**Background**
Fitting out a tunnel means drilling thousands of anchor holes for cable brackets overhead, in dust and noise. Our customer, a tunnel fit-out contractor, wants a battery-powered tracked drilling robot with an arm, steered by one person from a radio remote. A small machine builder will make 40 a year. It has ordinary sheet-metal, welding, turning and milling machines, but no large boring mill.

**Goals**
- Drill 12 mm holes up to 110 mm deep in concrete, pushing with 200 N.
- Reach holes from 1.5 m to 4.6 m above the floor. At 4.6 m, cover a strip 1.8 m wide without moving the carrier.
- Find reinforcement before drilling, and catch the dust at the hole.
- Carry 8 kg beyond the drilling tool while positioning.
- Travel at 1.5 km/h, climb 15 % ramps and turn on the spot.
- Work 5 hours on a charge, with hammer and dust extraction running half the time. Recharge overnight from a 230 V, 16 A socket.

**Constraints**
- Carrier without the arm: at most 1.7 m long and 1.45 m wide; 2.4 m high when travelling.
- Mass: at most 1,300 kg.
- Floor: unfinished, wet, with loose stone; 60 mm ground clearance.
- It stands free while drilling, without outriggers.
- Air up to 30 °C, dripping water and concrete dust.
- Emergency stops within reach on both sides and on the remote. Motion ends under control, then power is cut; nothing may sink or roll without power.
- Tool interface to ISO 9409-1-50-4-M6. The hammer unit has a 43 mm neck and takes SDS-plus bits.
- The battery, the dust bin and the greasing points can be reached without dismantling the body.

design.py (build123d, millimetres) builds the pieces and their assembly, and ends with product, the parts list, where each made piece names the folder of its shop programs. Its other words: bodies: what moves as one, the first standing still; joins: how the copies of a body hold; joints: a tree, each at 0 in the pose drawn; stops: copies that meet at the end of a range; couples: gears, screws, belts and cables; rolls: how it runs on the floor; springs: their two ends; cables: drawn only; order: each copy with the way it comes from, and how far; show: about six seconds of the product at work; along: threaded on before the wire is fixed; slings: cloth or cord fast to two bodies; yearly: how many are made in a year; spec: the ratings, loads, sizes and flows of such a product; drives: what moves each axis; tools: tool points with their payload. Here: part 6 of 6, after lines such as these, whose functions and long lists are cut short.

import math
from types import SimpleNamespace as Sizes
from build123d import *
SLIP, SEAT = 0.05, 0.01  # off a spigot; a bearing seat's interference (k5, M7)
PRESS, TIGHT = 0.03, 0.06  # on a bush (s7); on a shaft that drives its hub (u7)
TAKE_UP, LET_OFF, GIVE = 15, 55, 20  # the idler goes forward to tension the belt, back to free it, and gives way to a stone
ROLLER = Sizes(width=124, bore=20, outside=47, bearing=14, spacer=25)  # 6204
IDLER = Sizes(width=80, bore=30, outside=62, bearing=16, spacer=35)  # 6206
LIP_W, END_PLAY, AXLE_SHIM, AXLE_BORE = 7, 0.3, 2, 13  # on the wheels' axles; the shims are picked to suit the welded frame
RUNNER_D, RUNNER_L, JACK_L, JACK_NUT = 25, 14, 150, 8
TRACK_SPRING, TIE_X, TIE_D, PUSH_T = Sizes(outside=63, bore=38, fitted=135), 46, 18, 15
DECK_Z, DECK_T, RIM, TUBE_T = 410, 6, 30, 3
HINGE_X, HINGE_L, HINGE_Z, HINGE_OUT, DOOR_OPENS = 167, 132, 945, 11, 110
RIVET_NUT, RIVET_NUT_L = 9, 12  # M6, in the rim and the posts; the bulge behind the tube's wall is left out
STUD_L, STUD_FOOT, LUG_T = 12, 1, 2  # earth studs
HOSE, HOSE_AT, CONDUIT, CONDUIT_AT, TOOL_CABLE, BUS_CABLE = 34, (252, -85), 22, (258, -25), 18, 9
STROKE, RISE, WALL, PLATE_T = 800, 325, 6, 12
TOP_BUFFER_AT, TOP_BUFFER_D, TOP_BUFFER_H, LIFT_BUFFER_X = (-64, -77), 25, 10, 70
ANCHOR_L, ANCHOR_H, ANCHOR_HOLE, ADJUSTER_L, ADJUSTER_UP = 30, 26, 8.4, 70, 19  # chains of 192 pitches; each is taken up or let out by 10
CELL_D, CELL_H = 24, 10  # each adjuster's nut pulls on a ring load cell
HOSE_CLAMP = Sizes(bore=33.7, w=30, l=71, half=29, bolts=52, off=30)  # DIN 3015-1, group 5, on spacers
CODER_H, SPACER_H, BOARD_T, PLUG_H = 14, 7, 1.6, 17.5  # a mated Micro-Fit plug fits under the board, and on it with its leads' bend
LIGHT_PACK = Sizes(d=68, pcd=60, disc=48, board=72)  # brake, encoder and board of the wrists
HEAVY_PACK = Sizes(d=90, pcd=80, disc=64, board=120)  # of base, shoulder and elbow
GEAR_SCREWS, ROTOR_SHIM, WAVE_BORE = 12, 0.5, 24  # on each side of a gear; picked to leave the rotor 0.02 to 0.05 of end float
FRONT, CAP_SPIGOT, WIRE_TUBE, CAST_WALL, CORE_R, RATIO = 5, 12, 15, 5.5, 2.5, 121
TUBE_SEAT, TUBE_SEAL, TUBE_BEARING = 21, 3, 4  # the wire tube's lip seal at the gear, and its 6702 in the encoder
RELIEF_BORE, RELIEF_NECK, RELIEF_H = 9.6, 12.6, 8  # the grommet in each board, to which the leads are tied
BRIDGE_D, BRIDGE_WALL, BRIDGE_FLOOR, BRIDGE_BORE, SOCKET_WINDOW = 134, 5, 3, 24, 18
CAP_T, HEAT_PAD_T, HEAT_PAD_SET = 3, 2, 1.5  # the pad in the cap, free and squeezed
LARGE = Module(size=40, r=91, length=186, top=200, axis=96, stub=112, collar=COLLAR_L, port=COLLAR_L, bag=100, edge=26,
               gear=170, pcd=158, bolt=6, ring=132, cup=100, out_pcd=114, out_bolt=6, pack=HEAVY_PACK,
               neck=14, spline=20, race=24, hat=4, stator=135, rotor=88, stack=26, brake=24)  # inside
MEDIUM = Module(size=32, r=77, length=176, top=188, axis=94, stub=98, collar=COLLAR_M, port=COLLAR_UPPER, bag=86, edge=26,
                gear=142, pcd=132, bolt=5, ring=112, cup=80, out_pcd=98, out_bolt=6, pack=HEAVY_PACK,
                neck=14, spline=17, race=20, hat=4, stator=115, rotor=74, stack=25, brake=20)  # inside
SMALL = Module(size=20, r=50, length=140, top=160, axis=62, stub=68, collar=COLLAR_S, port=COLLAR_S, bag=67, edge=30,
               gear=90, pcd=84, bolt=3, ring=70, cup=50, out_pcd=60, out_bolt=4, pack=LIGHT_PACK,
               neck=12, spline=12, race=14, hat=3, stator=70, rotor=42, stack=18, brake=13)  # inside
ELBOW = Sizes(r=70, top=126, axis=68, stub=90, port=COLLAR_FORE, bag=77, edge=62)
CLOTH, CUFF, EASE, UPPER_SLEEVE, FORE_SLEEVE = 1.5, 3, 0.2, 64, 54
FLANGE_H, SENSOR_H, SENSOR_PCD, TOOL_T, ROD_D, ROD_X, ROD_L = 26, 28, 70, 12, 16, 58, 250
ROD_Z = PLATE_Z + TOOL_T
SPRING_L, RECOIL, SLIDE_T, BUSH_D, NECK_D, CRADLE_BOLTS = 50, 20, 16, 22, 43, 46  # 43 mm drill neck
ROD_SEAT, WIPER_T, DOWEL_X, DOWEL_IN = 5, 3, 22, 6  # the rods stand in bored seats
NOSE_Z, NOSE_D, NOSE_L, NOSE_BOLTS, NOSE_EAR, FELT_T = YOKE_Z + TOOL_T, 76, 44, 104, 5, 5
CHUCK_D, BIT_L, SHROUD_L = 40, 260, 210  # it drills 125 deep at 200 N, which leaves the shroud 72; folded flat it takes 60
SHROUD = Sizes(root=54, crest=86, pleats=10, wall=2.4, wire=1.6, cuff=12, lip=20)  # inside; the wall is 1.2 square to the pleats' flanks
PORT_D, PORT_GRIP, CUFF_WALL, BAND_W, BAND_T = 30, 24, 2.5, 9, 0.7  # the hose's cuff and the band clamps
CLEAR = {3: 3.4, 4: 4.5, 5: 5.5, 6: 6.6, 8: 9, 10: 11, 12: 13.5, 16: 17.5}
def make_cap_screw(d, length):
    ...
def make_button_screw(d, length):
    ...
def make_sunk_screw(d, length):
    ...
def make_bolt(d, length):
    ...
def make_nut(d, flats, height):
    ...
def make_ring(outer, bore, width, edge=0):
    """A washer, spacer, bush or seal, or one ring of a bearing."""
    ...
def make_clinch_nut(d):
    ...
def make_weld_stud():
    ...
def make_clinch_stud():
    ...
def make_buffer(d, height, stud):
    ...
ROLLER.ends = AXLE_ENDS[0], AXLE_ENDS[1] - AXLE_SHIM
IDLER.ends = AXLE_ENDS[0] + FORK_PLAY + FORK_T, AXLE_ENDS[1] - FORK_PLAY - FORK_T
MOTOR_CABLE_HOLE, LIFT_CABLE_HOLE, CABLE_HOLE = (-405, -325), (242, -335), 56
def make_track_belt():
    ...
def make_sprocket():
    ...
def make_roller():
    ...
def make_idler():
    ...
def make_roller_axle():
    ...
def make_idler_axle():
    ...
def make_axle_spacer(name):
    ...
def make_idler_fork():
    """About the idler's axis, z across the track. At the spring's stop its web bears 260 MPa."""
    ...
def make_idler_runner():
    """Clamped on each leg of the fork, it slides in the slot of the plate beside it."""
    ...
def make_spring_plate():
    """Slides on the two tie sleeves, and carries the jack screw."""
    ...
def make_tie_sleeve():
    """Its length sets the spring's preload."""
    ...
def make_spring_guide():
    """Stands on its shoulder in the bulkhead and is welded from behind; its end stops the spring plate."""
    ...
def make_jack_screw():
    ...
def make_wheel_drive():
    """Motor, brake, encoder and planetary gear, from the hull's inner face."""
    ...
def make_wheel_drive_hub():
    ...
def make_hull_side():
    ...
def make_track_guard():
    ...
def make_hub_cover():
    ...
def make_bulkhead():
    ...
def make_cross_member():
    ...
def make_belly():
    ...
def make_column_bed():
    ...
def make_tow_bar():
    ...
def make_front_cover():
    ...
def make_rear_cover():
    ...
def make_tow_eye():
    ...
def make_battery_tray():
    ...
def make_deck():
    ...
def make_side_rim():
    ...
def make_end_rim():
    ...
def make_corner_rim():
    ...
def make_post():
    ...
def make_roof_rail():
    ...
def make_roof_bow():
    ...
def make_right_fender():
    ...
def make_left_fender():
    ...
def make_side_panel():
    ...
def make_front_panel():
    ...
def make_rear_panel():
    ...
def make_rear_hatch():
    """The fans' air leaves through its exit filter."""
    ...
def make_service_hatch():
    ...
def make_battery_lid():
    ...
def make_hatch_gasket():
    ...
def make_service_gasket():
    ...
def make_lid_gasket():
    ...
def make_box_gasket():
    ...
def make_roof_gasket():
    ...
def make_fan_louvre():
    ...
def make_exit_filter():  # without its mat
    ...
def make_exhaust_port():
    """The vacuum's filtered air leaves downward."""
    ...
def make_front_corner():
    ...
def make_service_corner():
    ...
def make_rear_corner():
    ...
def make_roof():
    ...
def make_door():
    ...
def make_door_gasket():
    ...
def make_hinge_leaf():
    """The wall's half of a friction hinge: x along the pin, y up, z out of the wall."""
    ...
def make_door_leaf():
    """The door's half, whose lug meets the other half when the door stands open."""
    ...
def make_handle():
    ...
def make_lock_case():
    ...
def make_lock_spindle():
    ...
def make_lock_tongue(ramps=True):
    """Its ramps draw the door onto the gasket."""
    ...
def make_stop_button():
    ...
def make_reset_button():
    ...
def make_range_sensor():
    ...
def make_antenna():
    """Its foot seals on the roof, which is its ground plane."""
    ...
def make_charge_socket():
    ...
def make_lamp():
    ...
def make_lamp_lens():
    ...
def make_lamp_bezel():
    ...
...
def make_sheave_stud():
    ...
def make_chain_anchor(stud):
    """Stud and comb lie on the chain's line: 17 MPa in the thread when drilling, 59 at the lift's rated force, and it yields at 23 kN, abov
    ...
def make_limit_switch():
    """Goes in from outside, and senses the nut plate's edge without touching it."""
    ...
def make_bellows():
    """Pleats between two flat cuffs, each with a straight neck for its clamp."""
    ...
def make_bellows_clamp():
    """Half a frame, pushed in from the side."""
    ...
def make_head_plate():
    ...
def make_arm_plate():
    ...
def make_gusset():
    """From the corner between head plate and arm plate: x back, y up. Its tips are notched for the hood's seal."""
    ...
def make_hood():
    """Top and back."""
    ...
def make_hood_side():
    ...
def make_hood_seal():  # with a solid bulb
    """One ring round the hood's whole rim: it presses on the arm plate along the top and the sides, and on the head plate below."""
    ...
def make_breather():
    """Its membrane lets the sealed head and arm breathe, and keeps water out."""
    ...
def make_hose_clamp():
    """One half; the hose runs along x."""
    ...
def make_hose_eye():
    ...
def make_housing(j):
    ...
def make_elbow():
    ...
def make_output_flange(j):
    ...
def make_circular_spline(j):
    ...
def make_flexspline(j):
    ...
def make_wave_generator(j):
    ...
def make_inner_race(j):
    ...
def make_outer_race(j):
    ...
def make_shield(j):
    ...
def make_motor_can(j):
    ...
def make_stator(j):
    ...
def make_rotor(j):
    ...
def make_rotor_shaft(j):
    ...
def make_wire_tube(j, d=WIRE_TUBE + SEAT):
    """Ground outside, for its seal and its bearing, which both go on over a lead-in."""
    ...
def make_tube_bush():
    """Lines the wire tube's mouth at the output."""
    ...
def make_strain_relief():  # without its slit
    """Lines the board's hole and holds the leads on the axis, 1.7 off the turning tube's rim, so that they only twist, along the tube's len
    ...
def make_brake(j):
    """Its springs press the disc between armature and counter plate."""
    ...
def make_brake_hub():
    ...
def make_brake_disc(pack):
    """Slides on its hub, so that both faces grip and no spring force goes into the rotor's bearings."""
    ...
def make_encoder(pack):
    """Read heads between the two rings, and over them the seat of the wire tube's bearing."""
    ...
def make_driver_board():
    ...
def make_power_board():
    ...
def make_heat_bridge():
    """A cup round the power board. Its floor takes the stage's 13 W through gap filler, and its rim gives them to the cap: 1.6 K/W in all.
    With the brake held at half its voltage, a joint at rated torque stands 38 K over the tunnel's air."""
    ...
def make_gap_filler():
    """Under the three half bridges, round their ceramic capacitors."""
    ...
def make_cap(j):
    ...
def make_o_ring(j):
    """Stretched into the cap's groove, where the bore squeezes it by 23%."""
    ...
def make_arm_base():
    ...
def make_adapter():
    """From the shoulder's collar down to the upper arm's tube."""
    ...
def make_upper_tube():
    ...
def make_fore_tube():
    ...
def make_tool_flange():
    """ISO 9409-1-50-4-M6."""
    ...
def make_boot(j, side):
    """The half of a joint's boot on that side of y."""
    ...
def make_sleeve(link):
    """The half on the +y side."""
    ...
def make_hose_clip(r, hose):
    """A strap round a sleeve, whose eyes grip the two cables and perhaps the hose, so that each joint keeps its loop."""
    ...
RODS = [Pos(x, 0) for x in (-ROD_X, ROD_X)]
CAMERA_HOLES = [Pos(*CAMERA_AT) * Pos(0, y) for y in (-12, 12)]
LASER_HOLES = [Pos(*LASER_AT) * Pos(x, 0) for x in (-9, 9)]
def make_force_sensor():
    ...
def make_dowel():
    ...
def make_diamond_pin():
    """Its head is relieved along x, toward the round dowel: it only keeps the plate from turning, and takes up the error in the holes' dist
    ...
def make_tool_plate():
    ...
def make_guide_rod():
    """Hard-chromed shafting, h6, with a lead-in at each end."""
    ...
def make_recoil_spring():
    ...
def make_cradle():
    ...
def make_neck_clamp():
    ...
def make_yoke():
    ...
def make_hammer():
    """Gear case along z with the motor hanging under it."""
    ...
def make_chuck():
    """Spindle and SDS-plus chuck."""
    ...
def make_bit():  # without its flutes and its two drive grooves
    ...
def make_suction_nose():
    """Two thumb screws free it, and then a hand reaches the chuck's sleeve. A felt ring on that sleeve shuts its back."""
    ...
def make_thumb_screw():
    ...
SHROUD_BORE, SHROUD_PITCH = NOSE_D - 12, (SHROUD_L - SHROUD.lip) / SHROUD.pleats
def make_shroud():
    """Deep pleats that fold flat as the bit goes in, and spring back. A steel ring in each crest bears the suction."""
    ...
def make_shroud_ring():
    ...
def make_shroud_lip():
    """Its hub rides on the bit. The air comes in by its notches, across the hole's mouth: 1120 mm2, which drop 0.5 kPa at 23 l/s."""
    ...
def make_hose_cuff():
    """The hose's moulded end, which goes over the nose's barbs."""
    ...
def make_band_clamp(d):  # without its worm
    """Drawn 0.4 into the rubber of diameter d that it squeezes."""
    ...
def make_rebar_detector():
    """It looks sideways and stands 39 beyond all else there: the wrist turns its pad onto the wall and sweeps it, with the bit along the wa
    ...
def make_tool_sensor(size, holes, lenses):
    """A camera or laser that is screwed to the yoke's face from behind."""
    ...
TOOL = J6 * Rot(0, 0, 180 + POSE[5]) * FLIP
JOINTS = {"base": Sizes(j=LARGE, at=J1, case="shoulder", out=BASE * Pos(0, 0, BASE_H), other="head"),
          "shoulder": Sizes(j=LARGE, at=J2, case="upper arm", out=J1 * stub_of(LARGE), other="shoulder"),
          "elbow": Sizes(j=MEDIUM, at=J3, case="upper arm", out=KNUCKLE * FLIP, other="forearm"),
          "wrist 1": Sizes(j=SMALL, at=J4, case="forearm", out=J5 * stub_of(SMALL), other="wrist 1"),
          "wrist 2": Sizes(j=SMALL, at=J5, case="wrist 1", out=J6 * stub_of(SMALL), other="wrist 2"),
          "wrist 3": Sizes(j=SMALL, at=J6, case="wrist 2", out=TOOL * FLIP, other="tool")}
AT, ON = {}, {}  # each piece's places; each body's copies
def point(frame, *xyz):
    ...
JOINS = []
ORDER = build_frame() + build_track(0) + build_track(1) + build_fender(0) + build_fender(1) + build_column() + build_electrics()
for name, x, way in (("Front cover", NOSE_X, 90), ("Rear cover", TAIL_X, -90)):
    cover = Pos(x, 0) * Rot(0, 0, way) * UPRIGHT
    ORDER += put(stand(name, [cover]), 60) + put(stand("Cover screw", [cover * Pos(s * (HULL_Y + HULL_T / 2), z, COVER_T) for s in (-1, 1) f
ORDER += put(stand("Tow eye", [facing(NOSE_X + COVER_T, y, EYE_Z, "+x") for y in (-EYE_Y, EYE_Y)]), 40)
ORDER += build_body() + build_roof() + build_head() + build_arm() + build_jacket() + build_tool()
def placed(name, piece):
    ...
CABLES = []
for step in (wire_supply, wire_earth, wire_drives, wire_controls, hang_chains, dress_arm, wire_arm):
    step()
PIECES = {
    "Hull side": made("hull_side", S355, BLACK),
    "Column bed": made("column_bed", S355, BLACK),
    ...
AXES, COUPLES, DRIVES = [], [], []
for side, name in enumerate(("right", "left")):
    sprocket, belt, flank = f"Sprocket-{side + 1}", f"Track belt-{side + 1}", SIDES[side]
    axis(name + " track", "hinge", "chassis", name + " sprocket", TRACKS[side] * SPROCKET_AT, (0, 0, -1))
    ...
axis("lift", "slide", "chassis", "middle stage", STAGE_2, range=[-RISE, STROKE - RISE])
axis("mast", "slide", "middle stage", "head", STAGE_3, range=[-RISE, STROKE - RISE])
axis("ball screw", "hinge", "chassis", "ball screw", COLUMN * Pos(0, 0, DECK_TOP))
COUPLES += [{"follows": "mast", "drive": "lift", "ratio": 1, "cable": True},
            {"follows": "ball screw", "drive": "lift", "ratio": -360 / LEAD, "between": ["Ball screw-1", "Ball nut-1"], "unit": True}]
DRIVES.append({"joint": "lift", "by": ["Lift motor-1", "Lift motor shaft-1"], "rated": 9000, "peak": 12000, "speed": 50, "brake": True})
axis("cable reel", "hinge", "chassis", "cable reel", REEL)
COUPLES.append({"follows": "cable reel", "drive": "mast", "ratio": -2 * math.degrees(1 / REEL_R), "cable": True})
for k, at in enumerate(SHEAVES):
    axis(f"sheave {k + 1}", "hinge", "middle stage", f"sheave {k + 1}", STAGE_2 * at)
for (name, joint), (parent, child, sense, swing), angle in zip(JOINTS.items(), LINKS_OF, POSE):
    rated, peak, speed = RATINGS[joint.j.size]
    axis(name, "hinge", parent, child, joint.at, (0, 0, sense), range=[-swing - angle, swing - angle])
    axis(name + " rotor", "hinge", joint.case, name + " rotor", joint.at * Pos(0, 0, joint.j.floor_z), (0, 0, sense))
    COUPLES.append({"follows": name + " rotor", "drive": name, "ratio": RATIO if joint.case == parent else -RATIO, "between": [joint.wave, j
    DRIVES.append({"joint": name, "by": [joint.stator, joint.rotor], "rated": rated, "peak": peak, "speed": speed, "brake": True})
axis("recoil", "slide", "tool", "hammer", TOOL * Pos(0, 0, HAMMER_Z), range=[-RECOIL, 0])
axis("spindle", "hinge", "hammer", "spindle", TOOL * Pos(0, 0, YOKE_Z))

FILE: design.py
DRIVES.append({"joint": "spindle", "by": ["Hammer-1", "Chuck-1"], "rated": 4, "peak": 15, "speed": 6000})

REST = dict.fromkeys(JOINTS, 0)
AIMED = dict(zip(JOINTS, (26, 7, -30, 31, 8, 25)))
DRILLED = dict(zip(JOINTS, (27, 15, -35, 28, 7, 25)))
SHOW = [{"move": {"roll": 400}, "seconds": 1.2},
        {"move": {"lift": 400, **AIMED}, "seconds": 1.8},
        {"move": {**DRILLED, "recoil": -8, "spindle": 2160}, "seconds": 1.4, "steady": True},
        {"move": {**AIMED, "recoil": 0, "spindle": 2880}, "seconds": 0.6},
        {"move": {"lift": 0, **REST}, "seconds": 1.4}]

if __name__ == "__main__":
    assembly = Compound(children=[
        *placed("Hull side", make_hull_side()),  # Hull side
        *placed("Column bed", make_column_bed()),  # Column bed
        *placed("Track guard", make_track_guard()),  # Track guard
        *placed("Cross member", make_cross_member()),  # Cross member
        *placed("Tow bar", make_tow_bar()),  # Tow bar
        *placed("Idler fork", make_idler_fork()),  # Idler fork
        *placed("Idler runner", make_idler_runner()),  # Idler runner
        *placed("Spring plate", make_spring_plate()),  # Spring plate
        *placed("Spring guide", make_spring_guide()),  # Spring guide
        *placed("Tie sleeve", make_tie_sleeve()),  # Tie sleeve
        *placed("Track spring", make_ring(TRACK_SPRING.outside, TRACK_SPRING.bore, TRACK_SPRING.fitted)),  # Track spring
        *placed("Tie washer", make_ring(37, 13, 3)),  # Tie washer
        *placed("Tie bolt", make_bolt(12, 180)),  # Tie bolt
        *placed("Belly", make_belly()),  # Belly
        *placed("Battery tray", make_battery_tray()),  # Battery tray
        *placed("Deck", make_deck()),  # Deck
        *placed("Side rim", make_side_rim()),  # Side rim
        *placed("End rim", make_end_rim()),  # End rim
        *placed("Corner rim", make_corner_rim()),  # Corner rim
        *placed("Post", make_post()),  # Post
        *placed("Roof rail", make_roof_rail()),  # Roof rail
        *placed("Roof bow", make_roof_bow()),  # Roof bow
        *placed("Hub cover", make_hub_cover()),  # Hub cover
        *placed("Front cover", make_front_cover()),  # Front cover
        *placed("Rear cover", make_rear_cover()),  # Rear cover
        *placed("Bulkhead", make_bulkhead()),  # Bulkhead
        *placed("Sprocket", make_sprocket()),  # Sprocket
        *placed("Roller", make_roller()),  # Roller
        *placed("Idler", make_idler()),  # Idler
        *placed("Roller axle", make_roller_axle()),  # Roller axle
        *placed("Idler axle", make_idler_axle()),  # Idler axle
        *placed("Roller inner spacer", make_axle_spacer("Roller inner spacer")),  # Roller inner spacer
        *placed("Roller outer spacer", make_axle_spacer("Roller outer spacer")),  # Roller outer spacer
        *placed("Idler inner spacer", make_axle_spacer("Idler inner spacer")),  # Idler inner spacer
        *placed("Idler outer spacer", make_axle_spacer("Idler outer spacer")),  # Idler outer spacer
        *placed("Wheel bearing outer", make_ring(47, 28.7, 14)),  # Wheel bearing outer
        *placed("Wheel bearing inner", make_ring(28.6, 20, 14)),  # Wheel bearing inner
        *placed("Idler bearing outer", make_ring(62, 40.1, 16)),  # Idler bearing outer
        *placed("Idler bearing inner", make_ring(40, 30, 16)),  # Idler bearing inner
        *placed("Roller seal", make_ring(ROLLER.outside, ROLLER.spacer, LIP_W)),  # Roller seal
        *placed("Idler seal", make_ring(IDLER.outside, IDLER.spacer, LIP_W)),  # Idler seal
        *placed("Axle shim", make_ring(25, 13, AXLE_SHIM)),  # Axle shim
        *placed("Track belt", make_track_belt()),  # Track belt
        *placed("Wheel drive", make_wheel_drive()),  # Wheel drive
        *placed("Wheel drive hub", make_wheel_drive_hub()),  # Wheel drive hub
        *placed("Drive bolt", make_cap_screw(10, 30)),  # Drive bolt
        *placed("Sprocket bolt", make_cap_screw(10, 30)),  # Sprocket bolt
        *placed("Hub cover screw", make_button_screw(6, 10)),  # Hub cover screw
        *placed("Jack screw", make_jack_screw()),  # Jack screw
        *placed("Jack nut", make_nut(16, 24, JACK_NUT)),  # Jack nut
        *placed("Idler washer", make_ring(24, 13, 2.5)),  # Idler washer
        *placed("Idler bolt", make_bolt(12, 260)),  # Idler bolt
        *placed("Idler nut", make_nut(12, 18, 10.8)),  # Idler nut
        *placed("Stay washer", make_ring(37, 13, 3)),  # Stay washer
        *placed("Axle bolt", make_bolt(12, 230)),  # Axle bolt
        *placed("Right fender", make_right_fender()),  # Right fender
        *placed("Left fender", make_left_fender()),  # Left fender
        *placed("Fender nut", make_clinch_nut(6)),  # Fender nut
        *placed("Fender screw", make_cap_screw(6, 16)),  # Fender screw
        *placed("Cover screw", make_button_screw(5, 12)),  # Cover screw
        *placed("Tow eye", make_tow_eye()),  # Tow eye
        *placed("Foot plate", make_foot_plate()),  # Foot plate
        *placed("Outer stage", make_outer_stage()),  # Outer stage
        *placed("Middle stage", make_middle_stage()),  # Middle stage
        *placed("Inner stage", make_inner_stage()),  # Inner stage
        *placed("Nut plate", make_nut_plate()),  # Nut plate
        *placed("Anchor plate", make_anchor_plate()),  # Anchor plate
        *placed("Top flange", make_top_flange()),  # Top flange
        *placed("Rail", make_rail()),  # Rail
        *placed("Rail block", make_rail_block()),  # Rail block
        *placed("Block carrier", make_block_carrier()),  # Block carrier
        *placed("Top stop", make_top_stop()),  # Top stop
        *placed("Rail screw", make_cap_screw(6, 14)),  # Rail screw
        *placed("Block screw", make_button_screw(6, 20)),  # Block screw
        *placed("Flange screw", make_button_screw(6, 12)),  # Flange screw
        *placed("Ball screw", make_ball_screw()),  # Ball screw
        *placed("Ball nut", make_ball_nut()),  # Ball nut
        *placed("Ball nut screw", make_cap_screw(8, 25)),  # Ball nut screw
        *placed("Thrust housing", make_thrust_housing()),  # Thrust housing
        *placed("Thrust bearing outer", make_ring(52, 38.1, 15)),  # Thrust bearing outer
        *placed("Thrust bearing inner", make_ring(38, 25, 15)),  # Thrust bearing inner
        *placed("Thrust screw", make_cap_screw(8, 25)),  # Thrust screw

        *placed("Thrust cover", make_thrust_cover()),  # Thrust cover
        *placed("Thrust cover screw", make_button_screw(5, 16)),  # Thrust cover screw
        *placed("Lock nut", make_ring(38, 25, 8, 0.5)),  # Lock nut
        *placed("Key", make_key()),  # Key
        *placed("Lift motor", make_lift_motor()),  # Lift motor
        *placed("Lift motor shaft", make_lift_motor_shaft()),  # Lift motor shaft
        *placed("Lift motor screw", make_cap_screw(6, 20)),  # Lift motor screw
        *placed("Sheave", make_sheave()),  # Sheave
        *placed("Sheave stud", make_sheave_stud()),  # Sheave stud
        *placed("Stud screw", make_button_screw(5, 10)),  # Stud screw
        *placed("Sheave bearing outer", make_ring(28, 17.2, 8)),  # Sheave bearing outer
        *placed("Sheave bearing inner", make_ring(17.1, 12, 8)),  # Sheave bearing inner
        *placed("Chain anchor", make_chain_anchor(ANCHOR_L)),  # Chain anchor
        *placed("Chain adjuster", make_chain_anchor(ADJUSTER_L)),  # Chain adjuster
        *placed("Chain sensor", make_ring(CELL_D, ANCHOR_HOLE, CELL_H, 0.5)),  # Chain sensor
        *placed("Keeper nut", make_nut(8, 13, 9.2)),  # Keeper nut
        *placed("Anchor lock nut", make_nut(8, 13, 4)),  # Anchor lock nut
        *placed("Anchor nut", make_nut(8, 13, 6.8)),  # Anchor nut
        *placed("Lift buffer", make_buffer(30, 40, 8)),  # Lift buffer
        *placed("Top buffer", make_buffer(TOP_BUFFER_D, TOP_BUFFER_H, 6)),  # Top buffer
        *placed("Limit switch", make_limit_switch()),  # Limit switch
        *placed("Switch screw", make_button_screw(4, 10)),  # Switch screw
        *placed("Foot bolt", make_bolt(16, 45)),  # Foot bolt
        *placed("Bellows", make_bellows()),  # Bellows
        *placed("Bellows clamp", make_bellows_clamp()),  # Bellows clamp
        *placed("Clamp screw", make_cap_screw(5, 20)),  # Clamp screw
        *placed("Head plate", make_head_plate()),  # Head plate
        *placed("Arm plate", make_arm_plate()),  # Arm plate
        *placed("Gusset", make_gusset()),  # Gusset
        *placed("Hood", make_hood()),  # Hood
        *placed("Hood side", make_hood_side()),  # Hood side
        *placed("Hood seal", make_hood_seal()),  # Hood seal
        *placed("Hood stud", make_clinch_stud()),  # Hood stud
        *placed("Earth screw", make_cap_screw(6, 10)),  # Earth screw
        *placed("Breather", make_breather()),  # Breather
        *placed("Hose clamp", make_hose_clamp()),  # Hose clamp
        *placed("Clamp spacer", make_ring(12, CLEAR[6], HOSE_CLAMP.off)),  # Clamp spacer
        *placed("Hose clamp screw", make_cap_screw(6, 100)),  # Hose clamp screw
        *placed("Head screw", make_sunk_screw(6, 30)),  # Head screw
        *placed("Head bolt", make_cap_screw(10, 25)),  # Head bolt
        *placed("Junction box", make_panel_unit("Junction box")),  # Junction box
        *placed("Hose eye", make_hose_eye()),  # Hose eye
        *placed("Side panel", make_side_panel()),  # Side panel
        *placed("Front panel", make_front_panel()),  # Front panel
        *placed("Rear panel", make_rear_panel()),  # Rear panel
        *placed("Front corner", make_front_corner()),  # Front corner
        *placed("Service corner", make_service_corner()),  # Service corner
        *placed("Service hatch", make_service_hatch()),  # Service hatch
        *placed("Service gasket", make_service_gasket()),  # Service gasket
        *placed("Rear corner", make_rear_corner()),  # Rear corner
        *placed("Rear hatch", make_rear_hatch()),  # Rear hatch
        *placed("Battery lid", make_battery_lid()),  # Battery lid
        *placed("Roof gasket", make_roof_gasket()),  # Roof gasket
        *placed("Lid gasket", make_lid_gasket()),  # Lid gasket
        *placed("Hatch gasket", make_hatch_gasket()),  # Hatch gasket
        *placed("Box gasket", make_box_gasket()),  # Box gasket
        *placed("Lid screw", make_button_screw(5, 12)),  # Lid screw
        *placed("Exit filter", make_exit_filter()),  # Exit filter
        *placed("Fan louvre", make_fan_louvre()),  # Fan louvre
        *placed("Exhaust port", make_exhaust_port()),  # Exhaust port
        *placed("Roof", make_roof()),  # Roof
        *placed("Door", make_door()),  # Door
        *placed("Lamp nut", make_clinch_nut(4)),  # Lamp nut
        *placed("Door gasket", make_door_gasket()),  # Door gasket
        *placed("Lock tongue", make_lock_tongue()),  # Lock tongue
        *placed("Tongue washer", make_ring(15, 5.3, 1)),  # Tongue washer
        *placed("Lamp bezel", make_lamp_bezel()),  # Lamp bezel
        *placed("Deck box", make_deck_box()),  # Deck box
        *placed("Deck box end", make_deck_box_end()),  # Deck box end
        *placed("Control panel", make_control_panel()),  # Control panel
        *placed("Sheet nut", make_clinch_nut(5)),  # Sheet nut
        *placed("Sill screw", make_button_screw(6, 10)),  # Sill screw
        *placed("Roof screw", make_button_screw(5, 8)),  # Roof screw
        *placed("Door screw", make_button_screw(5, 8)),  # Door screw
        *placed("Lamp screw", make_button_screw(4, 10)),  # Lamp screw
        *placed("Hinge leaf", make_hinge_leaf()),  # Hinge leaf
        *placed("Door leaf", make_door_leaf()),  # Door leaf
        *placed("Handle", make_handle()),  # Handle
        *placed("Lock case", make_lock_case()),  # Lock case
        *placed("Lock spindle", make_lock_spindle()),  # Lock spindle
        *placed("Stop button", make_stop_button()),  # Stop button
        *placed("Reset button", make_reset_button()),  # Reset button
        *placed("Range sensor", make_range_sensor()),  # Range sensor
        *placed("Antenna", make_antenna()),  # Antenna
        *placed("Button nut", make_ring(30, 22, 6)),  # Button nut
        *placed("Charge socket", make_charge_socket()),  # Charge socket
        *placed("Socket nut", make_ring(52, 40, 6)),  # Socket nut
        *placed("Lamp", make_lamp()),  # Lamp
        *placed("Lamp lens", make_lamp_lens()),  # Lamp lens
        *placed("Fan", make_fan()),  # Fan
        *placed("Service panel", make_service_panel()),  # Service panel
        *placed("Deck grommet", make_grommet(CABLE_HOLE - 10, DECK_T)),  # Deck grommet
        *placed("Edge strip", make_edge_strip()),  # Edge strip
        *placed("Hose gland", make_hose_gland()),  # Hose gland
        *placed("Cable guide", make_cable_guide()),  # Cable guide
        *placed("Conduit gland", make_conduit_gland()),  # Conduit gland
        *placed("Cable gland", make_cable_gland(TOOL_CABLE)),  # Cable gland
        *placed("Bus gland", make_cable_gland(BUS_CABLE)),  # Bus gland
        *placed("Gland nut", make_ring(42, 32, 5)),  # Gland nut
        *placed("Reel bracket", make_reel_bracket()),  # Reel bracket
        *placed("Reel drum", make_reel_drum()),  # Reel drum
        *placed("Reel screw", make_cap_screw(6, 16)),  # Reel screw
        *placed("Battery", make_battery()),  # Battery
        *placed("Battery eye", make_tow_eye()),  # Battery eye
        *placed("Battery bolt", make_cap_screw(8, 16)),  # Battery bolt
        *placed("Tray nut", make_nut(8, 14, 6.5)),  # Tray nut
        *placed("Rivet nut", make_ring(RIVET_NUT, 6, RIVET_NUT_L)),  # Rivet nut
        *placed("Earth stud", make_weld_stud()),  # Earth stud
        *placed("Earth lug", make_ring(12, 6.4, LUG_T)),  # Earth lug
        *placed("Earth nut", make_nut(6, 10, 5.2)),  # Earth nut
        *placed("Foot screw", make_cap_screw(6, 10)),  # Foot screw
        *placed("Panel screw", make_cap_screw(6, 14)),  # Panel screw
        *placed("Ear screw", make_cap_screw(5, 8)),  # Ear screw
        *placed("Inverter", make_deck_unit("Inverter")),  # Inverter
        *placed("Charger", make_deck_unit("Charger")),  # Charger
        *placed("Mains switch", make_panel_unit("Mains switch")),  # Mains switch
        *placed("Vacuum", make_deck_unit("Vacuum")),  # Vacuum
        *placed("Dust bin", make_dust_bin()),  # Dust bin
        *placed("Computer", make_panel_unit("Computer")),  # Computer
        *placed("Converter", make_panel_unit("Converter")),  # Converter
        *placed("Radio receiver", make_panel_unit("Radio receiver")),  # Radio receiver
        *placed("Lift drive", make_panel_unit("Lift drive")),  # Lift drive
        *placed("Track drive", make_panel_unit("Track drive")),  # Track drive
        *placed("Bus bar", make_panel_unit("Bus bar")),  # Bus bar
        *placed("Main contactor", make_panel_unit("Main contactor")),  # Main contactor
        *placed("Second contactor", make_panel_unit("Second contactor")),  # Second contactor
        *placed("Isolator", make_panel_unit("Isolator")),  # Isolator
        *placed("Main fuse", make_panel_unit("Main fuse")),  # Main fuse
        *placed("Tilt sensor", make_panel_unit("Tilt sensor")),  # Tilt sensor
        *placed("Safety relay", make_panel_unit("Safety relay")),  # Safety relay
        *placed("Safety board", make_safety_board()),  # Safety board
        *placed("Standoff", make_ring(4.2, 3, STANDOFF_H)),  # Standoff
        *placed("Board screw", make_cap_screw(3, 6)),  # Board screw
        *placed("Arm base", make_arm_base()),  # Arm base
        *placed("Adapter", make_adapter()),  # Adapter
        *placed("Upper tube", make_upper_tube()),  # Upper tube
        *placed("Fore tube", make_fore_tube()),  # Fore tube
        *placed("Tool flange", make_tool_flange()),  # Tool flange
        *placed("Elbow", make_elbow()),  # Elbow
        *placed("Base screw", make_cap_screw(10, 30)),  # Base screw
        *placed("Collar screw M6", make_sunk_screw(6, 16)),  # Collar screw M6
        *placed("Collar screw M5", make_sunk_screw(5, 12)),  # Collar screw M5
        *placed("Collar screw M4", make_sunk_screw(4, 10)),  # Collar screw M4
        *placed("Housing 40", make_housing(LARGE)),  # Housing 40
        *placed("Output flange 40", make_output_flange(LARGE)),  # Output flange 40
        *placed("Shield 40", make_shield(LARGE)),  # Shield 40
        *placed("Motor can 40", make_motor_can(LARGE)),  # Motor can 40
        *placed("Cap 40", make_cap(LARGE)),  # Cap 40
        *placed("Rotor shaft 40", make_rotor_shaft(LARGE)),  # Rotor shaft 40
        *placed("Wire tube 40", make_wire_tube(LARGE)),  # Wire tube 40
        *placed("Flexspline 40", make_flexspline(LARGE)),  # Flexspline 40
        *placed("Outer race 40", make_outer_race(LARGE)),  # Outer race 40
        *placed("Inner race 40", make_inner_race(LARGE)),  # Inner race 40
        *placed("Circular spline 40", make_circular_spline(LARGE)),  # Circular spline 40
        *placed("Wave generator 40", make_wave_generator(LARGE)),  # Wave generator 40
        *placed("Stator 40", make_stator(LARGE)),  # Stator 40
        *placed("Rotor 40", make_rotor(LARGE)),  # Rotor 40
        *placed("Brake 40", make_brake(LARGE)),  # Brake 40
        *placed("Brake hub 40", make_brake_hub()),  # Brake hub 40
        *placed("Brake disc 40", make_brake_disc(LARGE.pack)),  # Brake disc 40
        *placed("Seal 40", make_ring(LARGE.gear + 2, LARGE.collar.bore, 6)),  # Seal 40
        *placed("O-ring 40", make_o_ring(LARGE)),  # O-ring 40
        *placed("Gear screw 40", make_cap_screw(6, 45)),  # Gear screw 40
        *placed("Output screw 40", make_cap_screw(6, 45)),  # Output screw 40
        *placed("Boot 40 left", make_boot(LARGE, 1)),  # Boot 40 left
        *placed("Boot 40 right", make_boot(LARGE, -1)),  # Boot 40 right
        *placed("Housing 32", make_housing(MEDIUM)),  # Housing 32
        *placed("Output flange 32", make_output_flange(MEDIUM)),  # Output flange 32
        *placed("Shield 32", make_shield(MEDIUM)),  # Shield 32
        *placed("Motor can 32", make_motor_can(MEDIUM)),  # Motor can 32
        *placed("Cap 32", make_cap(MEDIUM)),  # Cap 32
        *placed("Rotor shaft 32", make_rotor_shaft(MEDIUM)),  # Rotor shaft 32
        *placed("Wire tube 32", make_wire_tube(MEDIUM)),  # Wire tube 32
        *placed("Flexspline 32", make_flexspline(MEDIUM)),  # Flexspline 32
        *placed("Outer race 32", make_outer_race(MEDIUM)),  # Outer race 32
        *placed("Inner race 32", make_inner_race(MEDIUM)),  # Inner race 32
        *placed("Circular spline 32", make_circular_spline(MEDIUM)),  # Circular spline 32
        *placed("Wave generator 32", make_wave_generator(MEDIUM)),  # Wave generator 32
        *placed("Stator 32", make_stator(MEDIUM)),  # Stator 32
        *placed("Rotor 32", make_rotor(MEDIUM)),  # Rotor 32
        *placed("Brake 32", make_brake(MEDIUM)),  # Brake 32
        *placed("Brake hub 32", make_brake_hub()),  # Brake hub 32
        *placed("Brake disc 32", make_brake_disc(MEDIUM.pack)),  # Brake disc 32
        *placed("Seal 32", make_ring(MEDIUM.gear + 2, MEDIUM.collar.bore, 6)),  # Seal 32
        *placed("O-ring 32", make_o_ring(MEDIUM)),  # O-ring 32
        *placed("Gear screw 32", make_cap_screw(5, 40)),  # Gear screw 32
        *placed("Output screw 32", make_cap_screw(6, 40)),  # Output screw 32
        *placed("Boot 32 left", make_boot(MEDIUM, 1)),  # Boot 32 left
        *placed("Boot 32 right", make_boot(MEDIUM, -1)),  # Boot 32 right
        *placed("Housing 20", make_housing(SMALL)),  # Housing 20
        *placed("Output flange 20", make_output_flange(SMALL)),  # Output flange 20
        *placed("Shield 20", make_shield(SMALL)),  # Shield 20
        *placed("Motor can 20", make_motor_can(SMALL)),  # Motor can 20
        *placed("Cap 20", make_cap(SMALL)),  # Cap 20
        *placed("Rotor shaft 20", make_rotor_shaft(SMALL)),  # Rotor shaft 20
        *placed("Wire tube 20", make_wire_tube(SMALL)),  # Wire tube 20
        *placed("Flexspline 20", make_flexspline(SMALL)),  # Flexspline 20
        *placed("Outer race 20", make_outer_race(SMALL)),  # Outer race 20
        *placed("Inner race 20", make_inner_race(SMALL)),  # Inner race 20
        *placed("Circular spline 20", make_circular_spline(SMALL)),  # Circular spline 20
        *placed("Wave generator 20", make_wave_generator(SMALL)),  # Wave generator 20
        *placed("Stator 20", make_stator(SMALL)),  # Stator 20
        *placed("Rotor 20", make_rotor(SMALL)),  # Rotor 20
        *placed("Brake 20", make_brake(SMALL)),  # Brake 20
        *placed("Brake hub 20", make_brake_hub()),  # Brake hub 20
        *placed("Brake disc 20", make_brake_disc(SMALL.pack)),  # Brake disc 20
        *placed("Seal 20", make_ring(SMALL.gear + 2, SMALL.collar.bore, 6)),  # Seal 20
        *placed("O-ring 20", make_o_ring(SMALL)),  # O-ring 20
        *placed("Gear screw 20", make_cap_screw(3, 30)),  # Gear screw 20
        *placed("Output screw 20", make_cap_screw(4, 30)),  # Output screw 20
        *placed("Boot 20 left", make_boot(SMALL, 1)),  # Boot 20 left
        *placed("Boot 20 right", make_boot(SMALL, -1)),  # Boot 20 right
        *placed("Rotor bearing outer", make_ring(37, 28.9, 7)),  # Rotor bearing outer
        *placed("Rotor bearing inner", make_ring(28.8, 25, 7)),  # Rotor bearing inner
        *placed("Rotor shim", make_ring(36.9, 32, ROTOR_SHIM)),  # Rotor shim
        *placed("Tube seal", make_ring(TUBE_SEAT, WIRE_TUBE, TUBE_SEAL)),  # Tube seal
        *placed("Tube bearing outer", make_ring(TUBE_SEAT, 17.6, TUBE_BEARING)),  # Tube bearing outer
        *placed("Tube bearing inner", make_ring(17.5, WIRE_TUBE, TUBE_BEARING)),  # Tube bearing inner
        *placed("Brake screw", make_cap_screw(3, 12)),  # Brake screw
        *placed("Encoder", make_encoder(LIGHT_PACK)),  # Encoder
        *placed("Rotor ring", make_ring(36, 22, 2.5)),  # Rotor ring
        *placed("Output ring", make_ring(36, WIRE_TUBE + SLIP, 2.5)),  # Output ring
        *placed("Large encoder", make_encoder(HEAVY_PACK)),  # Large encoder
        *placed("Large rotor ring", make_ring(36, 22, 2.5)),  # Large rotor ring
        *placed("Large output ring", make_ring(36, WIRE_TUBE + SLIP, 2.5)),  # Large output ring
        *placed("Spacer", make_ring(6, 3.2, SPACER_H)),  # Spacer
        *placed("Short spacer", make_ring(6, 3.2, SPACER_H - BRIDGE_FLOOR)),  # Short spacer
        *placed("Heat bridge", make_heat_bridge()),  # Heat bridge
        *placed("Gap filler", make_gap_filler()),  # Gap filler
        *placed("Heat pad", make_ring(BRIDGE_D, BRIDGE_D - 2 * BRIDGE_WALL, HEAT_PAD_T)),  # Heat pad
        *placed("Tube bush", make_tube_bush()),  # Tube bush
        *placed("Strain relief", make_strain_relief()),  # Strain relief
        *placed("Cable tie", make_ring(RELIEF_NECK + 1.6, RELIEF_NECK - 0.4, 2.5)),  # Cable tie
        *placed("Stack screw", make_cap_screw(3, 30)),  # Stack screw
        *placed("Cap screw", make_sunk_screw(3, 8)),  # Cap screw
        *placed("Driver board", make_driver_board()),  # Driver board
        *placed("Power board", make_power_board()),  # Power board
        *placed("Elbow boot left", make_boot(ELBOW, 1)),  # Elbow boot left
        *placed("Elbow boot right", make_boot(ELBOW, -1)),  # Elbow boot right
        *placed("Base cuff", make_sleeve("base")),  # Base cuff
        *placed("Upper sleeve", make_sleeve("upper")),  # Upper sleeve
        *placed("Fore sleeve", make_sleeve("fore")),  # Fore sleeve
        *placed("Upper clip", make_hose_clip(UPPER_SLEEVE, True)),  # Upper clip
        *placed("Fore clip", make_hose_clip(FORE_SLEEVE, False)),  # Fore clip
        *placed("Cable bush", make_ring(16 + PRESS, 13, 5.5)),  # Cable bush
        *placed("Dowel", make_dowel()),  # Dowel
        *placed("Diamond pin", make_diamond_pin()),  # Diamond pin
        *placed("Force sensor", make_force_sensor()),  # Force sensor
        *placed("Sensor screw", make_cap_screw(6, 20)),  # Sensor screw
        *placed("Tool plate", make_tool_plate()),  # Tool plate
        *placed("Cradle", make_cradle()),  # Cradle
        *placed("Neck clamp", make_neck_clamp()),  # Neck clamp
        *placed("Yoke", make_yoke()),  # Yoke
        *placed("Guide rod", make_guide_rod()),  # Guide rod
        *placed("Rod screw", make_cap_screw(8, 20)),  # Rod screw
        *placed("Cradle screw", make_cap_screw(6, 25)),  # Cradle screw
        *placed("Pinch screw", make_cap_screw(6, 35)),  # Pinch screw
        *placed("Yoke screw", make_cap_screw(4, 16)),  # Yoke screw
        *placed("Recoil spring", make_recoil_spring()),  # Recoil spring
        *placed("Recoil buffer", make_buffer(24, SPRING_L - RECOIL, 6)),  # Recoil buffer
        *placed("Bush", make_ring(BUSH_D + PRESS, ROD_D + SLIP, SLIDE_T - 2 * WIPER_T)),  # Bush
        *placed("Rod wiper", make_ring(BUSH_D, ROD_D, WIPER_T)),  # Rod wiper
        *placed("Hammer", make_hammer()),  # Hammer
        *placed("Chuck", make_chuck()),  # Chuck
        *placed("Bit", make_bit()),  # Bit
        *placed("Suction nose", make_suction_nose()),  # Suction nose
        *placed("Nose felt", make_ring(52, CHUCK_D, FELT_T)),  # Nose felt
        *placed("Thumb screw", make_thumb_screw()),  # Thumb screw
        *placed("Shroud", make_shroud()),  # Shroud
        *placed("Shroud ring", make_shroud_ring()),  # Shroud ring
        *placed("Shroud lip", make_shroud_lip()),  # Shroud lip
        *placed("Shroud clamp", make_band_clamp(SHROUD_BORE - 1.4 + 2 * SHROUD.wall)),  # Shroud clamp
        *placed("Hose cuff", make_hose_cuff()),  # Hose cuff
        *placed("Cuff clamp", make_band_clamp(PORT_D + 2 * CUFF_WALL)),  # Cuff clamp
        *placed("Camera", make_tool_sensor((30, 170, 32, 62), CAMERA_HOLES, (-30, 15, 65))),  # Camera
        *placed("Laser", make_tool_sensor((30, 24, 44, 0), LASER_HOLES, (0,))),  # Laser
        *placed("Rebar detector", make_rebar_detector()),  # Rebar detector
    ])

product = {
    "name": "Tracked tunnel drilling robot",
    "yearly": 40,
    "pieces": PIECES,
    "bodies": ON,
    "joins": JOINS,
    "joints": AXES,
    "couples": COUPLES,
    "drives": DRIVES,
    "stops": [{"joint": "lift", "at": -RISE, "between": ["Nut plate-1", "Lift buffer-1"]}, {"joint": "lift", "at": STROKE - RISE, "between": ["Top buffer-1", "Top stop-1"]},
              {"joint": "recoil", "at": 0, "between": ["Neck clamp-1", "Yoke-1"]}, {"joint": "recoil", "at": -RECOIL, "between": ["Cradle-1", "Recoil buffer-1"]},
              *({"joint": name + " tensioner", "at": at, "between": [f"Spring plate-{k + 1}", stop]} for k, name in enumerate(("right", "left")) for at, stop in ((0, f"Tie washer-{2 * k + 1}"), (-GIVE, f"Spring guide-{k + 1}"))),
              *({"joint": name + " door", "at": DOOR_OPENS, "between": [f"Door leaf-{2 * k + 1}", f"Hinge leaf-{2 * k + 1}"]} for k, name in enumerate(("right", "left")))],
    "springs": [*({"copy": f"Recoil spring-{k + 1}", "from": ["tool", point(TOOL * rod, 0, 0, ROD_Z)], "to": ["hammer", point(TOOL * rod, 0, 0, ROD_Z + SPRING_L)]} for k, rod in enumerate(RODS)),
                *({"copy": f"Track spring-{k + 1}", "from": ["chassis", point(seat, 0, 0, 0)], "to": [name + " tensioner", point(seat, 0, 0, TRACK_SPRING.fitted)]} for k, (name, seat) in enumerate(zip(("right", "left"), AT["Track spring"])))],
    "slings": [["Bellows-1", "chassis", "head"]],  # it folds in its pleats, and the buffers stop the lift before it is taut
    "rolls": {"along": [1, 0, 0], "wheels": [["right track", "Sprocket-1"], ["left track", "Sprocket-2"]]},  # it runs on the belts, not on the sprockets
    "tools": [{"on": "Tool flange-1", "at": point(TOOL, 0, 0, FLANGE_H), "payload_kg": 8}],  # what a 16 kg arm has left beside the drill head
    # Rails
    #   48 V, 200 A: battery, fuse, isolator, both contactors, bus bar (35 mm2 pairs). From the bus bar's own fuses: track drive 2 x 100 A peak,
    #     lift drive 50 A, inverter 110 A, and the arm, 60 A, through the two junction boxes and the reel. The computer keeps hammer and vacuum off while it drives.
    #     Base and shoulder take 40 A rated and 56 A peak, the elbow 29 A and 47 A, each wrist 6 A and 12 A. The wrists with their brakes and the tool's sensors
    #     take 16 A at rated torque and speed, through a plug-in 25 A blade fuse under the elbow's cap and four 7 A contacts a pole; a wrist's motor plug has two a phase.
    #     A joint draws its current from the bus only at full speed, and the motion master holds the sum under 60 A, and the wrists' under 24 A.
    #   24 V, 15 A: converter, behind the isolator and the 10 A fuse. It feeds the computer and the safety board, and that the safety relay, radio, sensors, lamps and fans.
    #   230 V, 22 A: inverter to the mains switch, whose two channels feed vacuum and hammer. The charger feeds the battery from the mains inlet, through the 63 A fuse.
    #   Earth: studs on deck, shell and roof; a core of the column cable bonds the head's two plates and its hood, each at its own lug. The hammer is double insulated.
    #   A cable that is drawn once between two units holds all their cores
    # Drives, each by one cable for motor, brake and encoder
    #   wheel drives: track drive. Lift motor: lift drive, which reads a load cell on each chain, and stops the lift when one goes slack or both differ by a half.
    #   base, shoulder and elbow: a power board each. Wrists: a driver board each. Both kinds have an encoder socket, and a brake output that is pulsed
    #     down to half its voltage once the brake has lifted. The power board cuts its current back when its thermistor passes 95 C.
    #   hammer: the mains switch, by the column and tool cables. The computer starts and stops it over CAN, and cuts it when its current shows a jammed bit.
    # Inputs
    #   safety relay: the loop of four stop buttons and the radio's stop on two channels, the reset button, and both contactors' mirror contacts.
    #     On a stop its instant contacts cut the mains switch and have tracks, lift and (by the safety board and the computer) the arm ramp down;
    #     0.5 s later its delayed contacts drop both contactors, and all brakes close (stop category 1). It stays off until the loop is shut,
    #     both contactors are seen open and the reset button is pressed and let go; nothing moves before a new start command.
    #   safety board: limit switches, tilt and range sensors, and the computer's enable relay, which lies in series with the contactors' coils.
    #   camera, laser and rebar detector: the hub in the force sensor, at the end of the arm's bus. The camera's images go by its network lead, the column cable and the reel to the computer.
    #   radio receiver: two antennas on the roof, each by its coaxial lead.
    "cables": CABLES,
    "order": ORDER,
    "show": SHOW,
    "spec": {"grams": 1110000, "volts": 48,
             "flows": [{"of": "air", "in": point(AT["Shroud lip"][0], 0, 18, SHROUD.lip - 4), "out": point(AT["Hose cuff"][0], 0, 0, 20), "bore": 12}]},  # the dust, from the hole's mouth to the hose
}
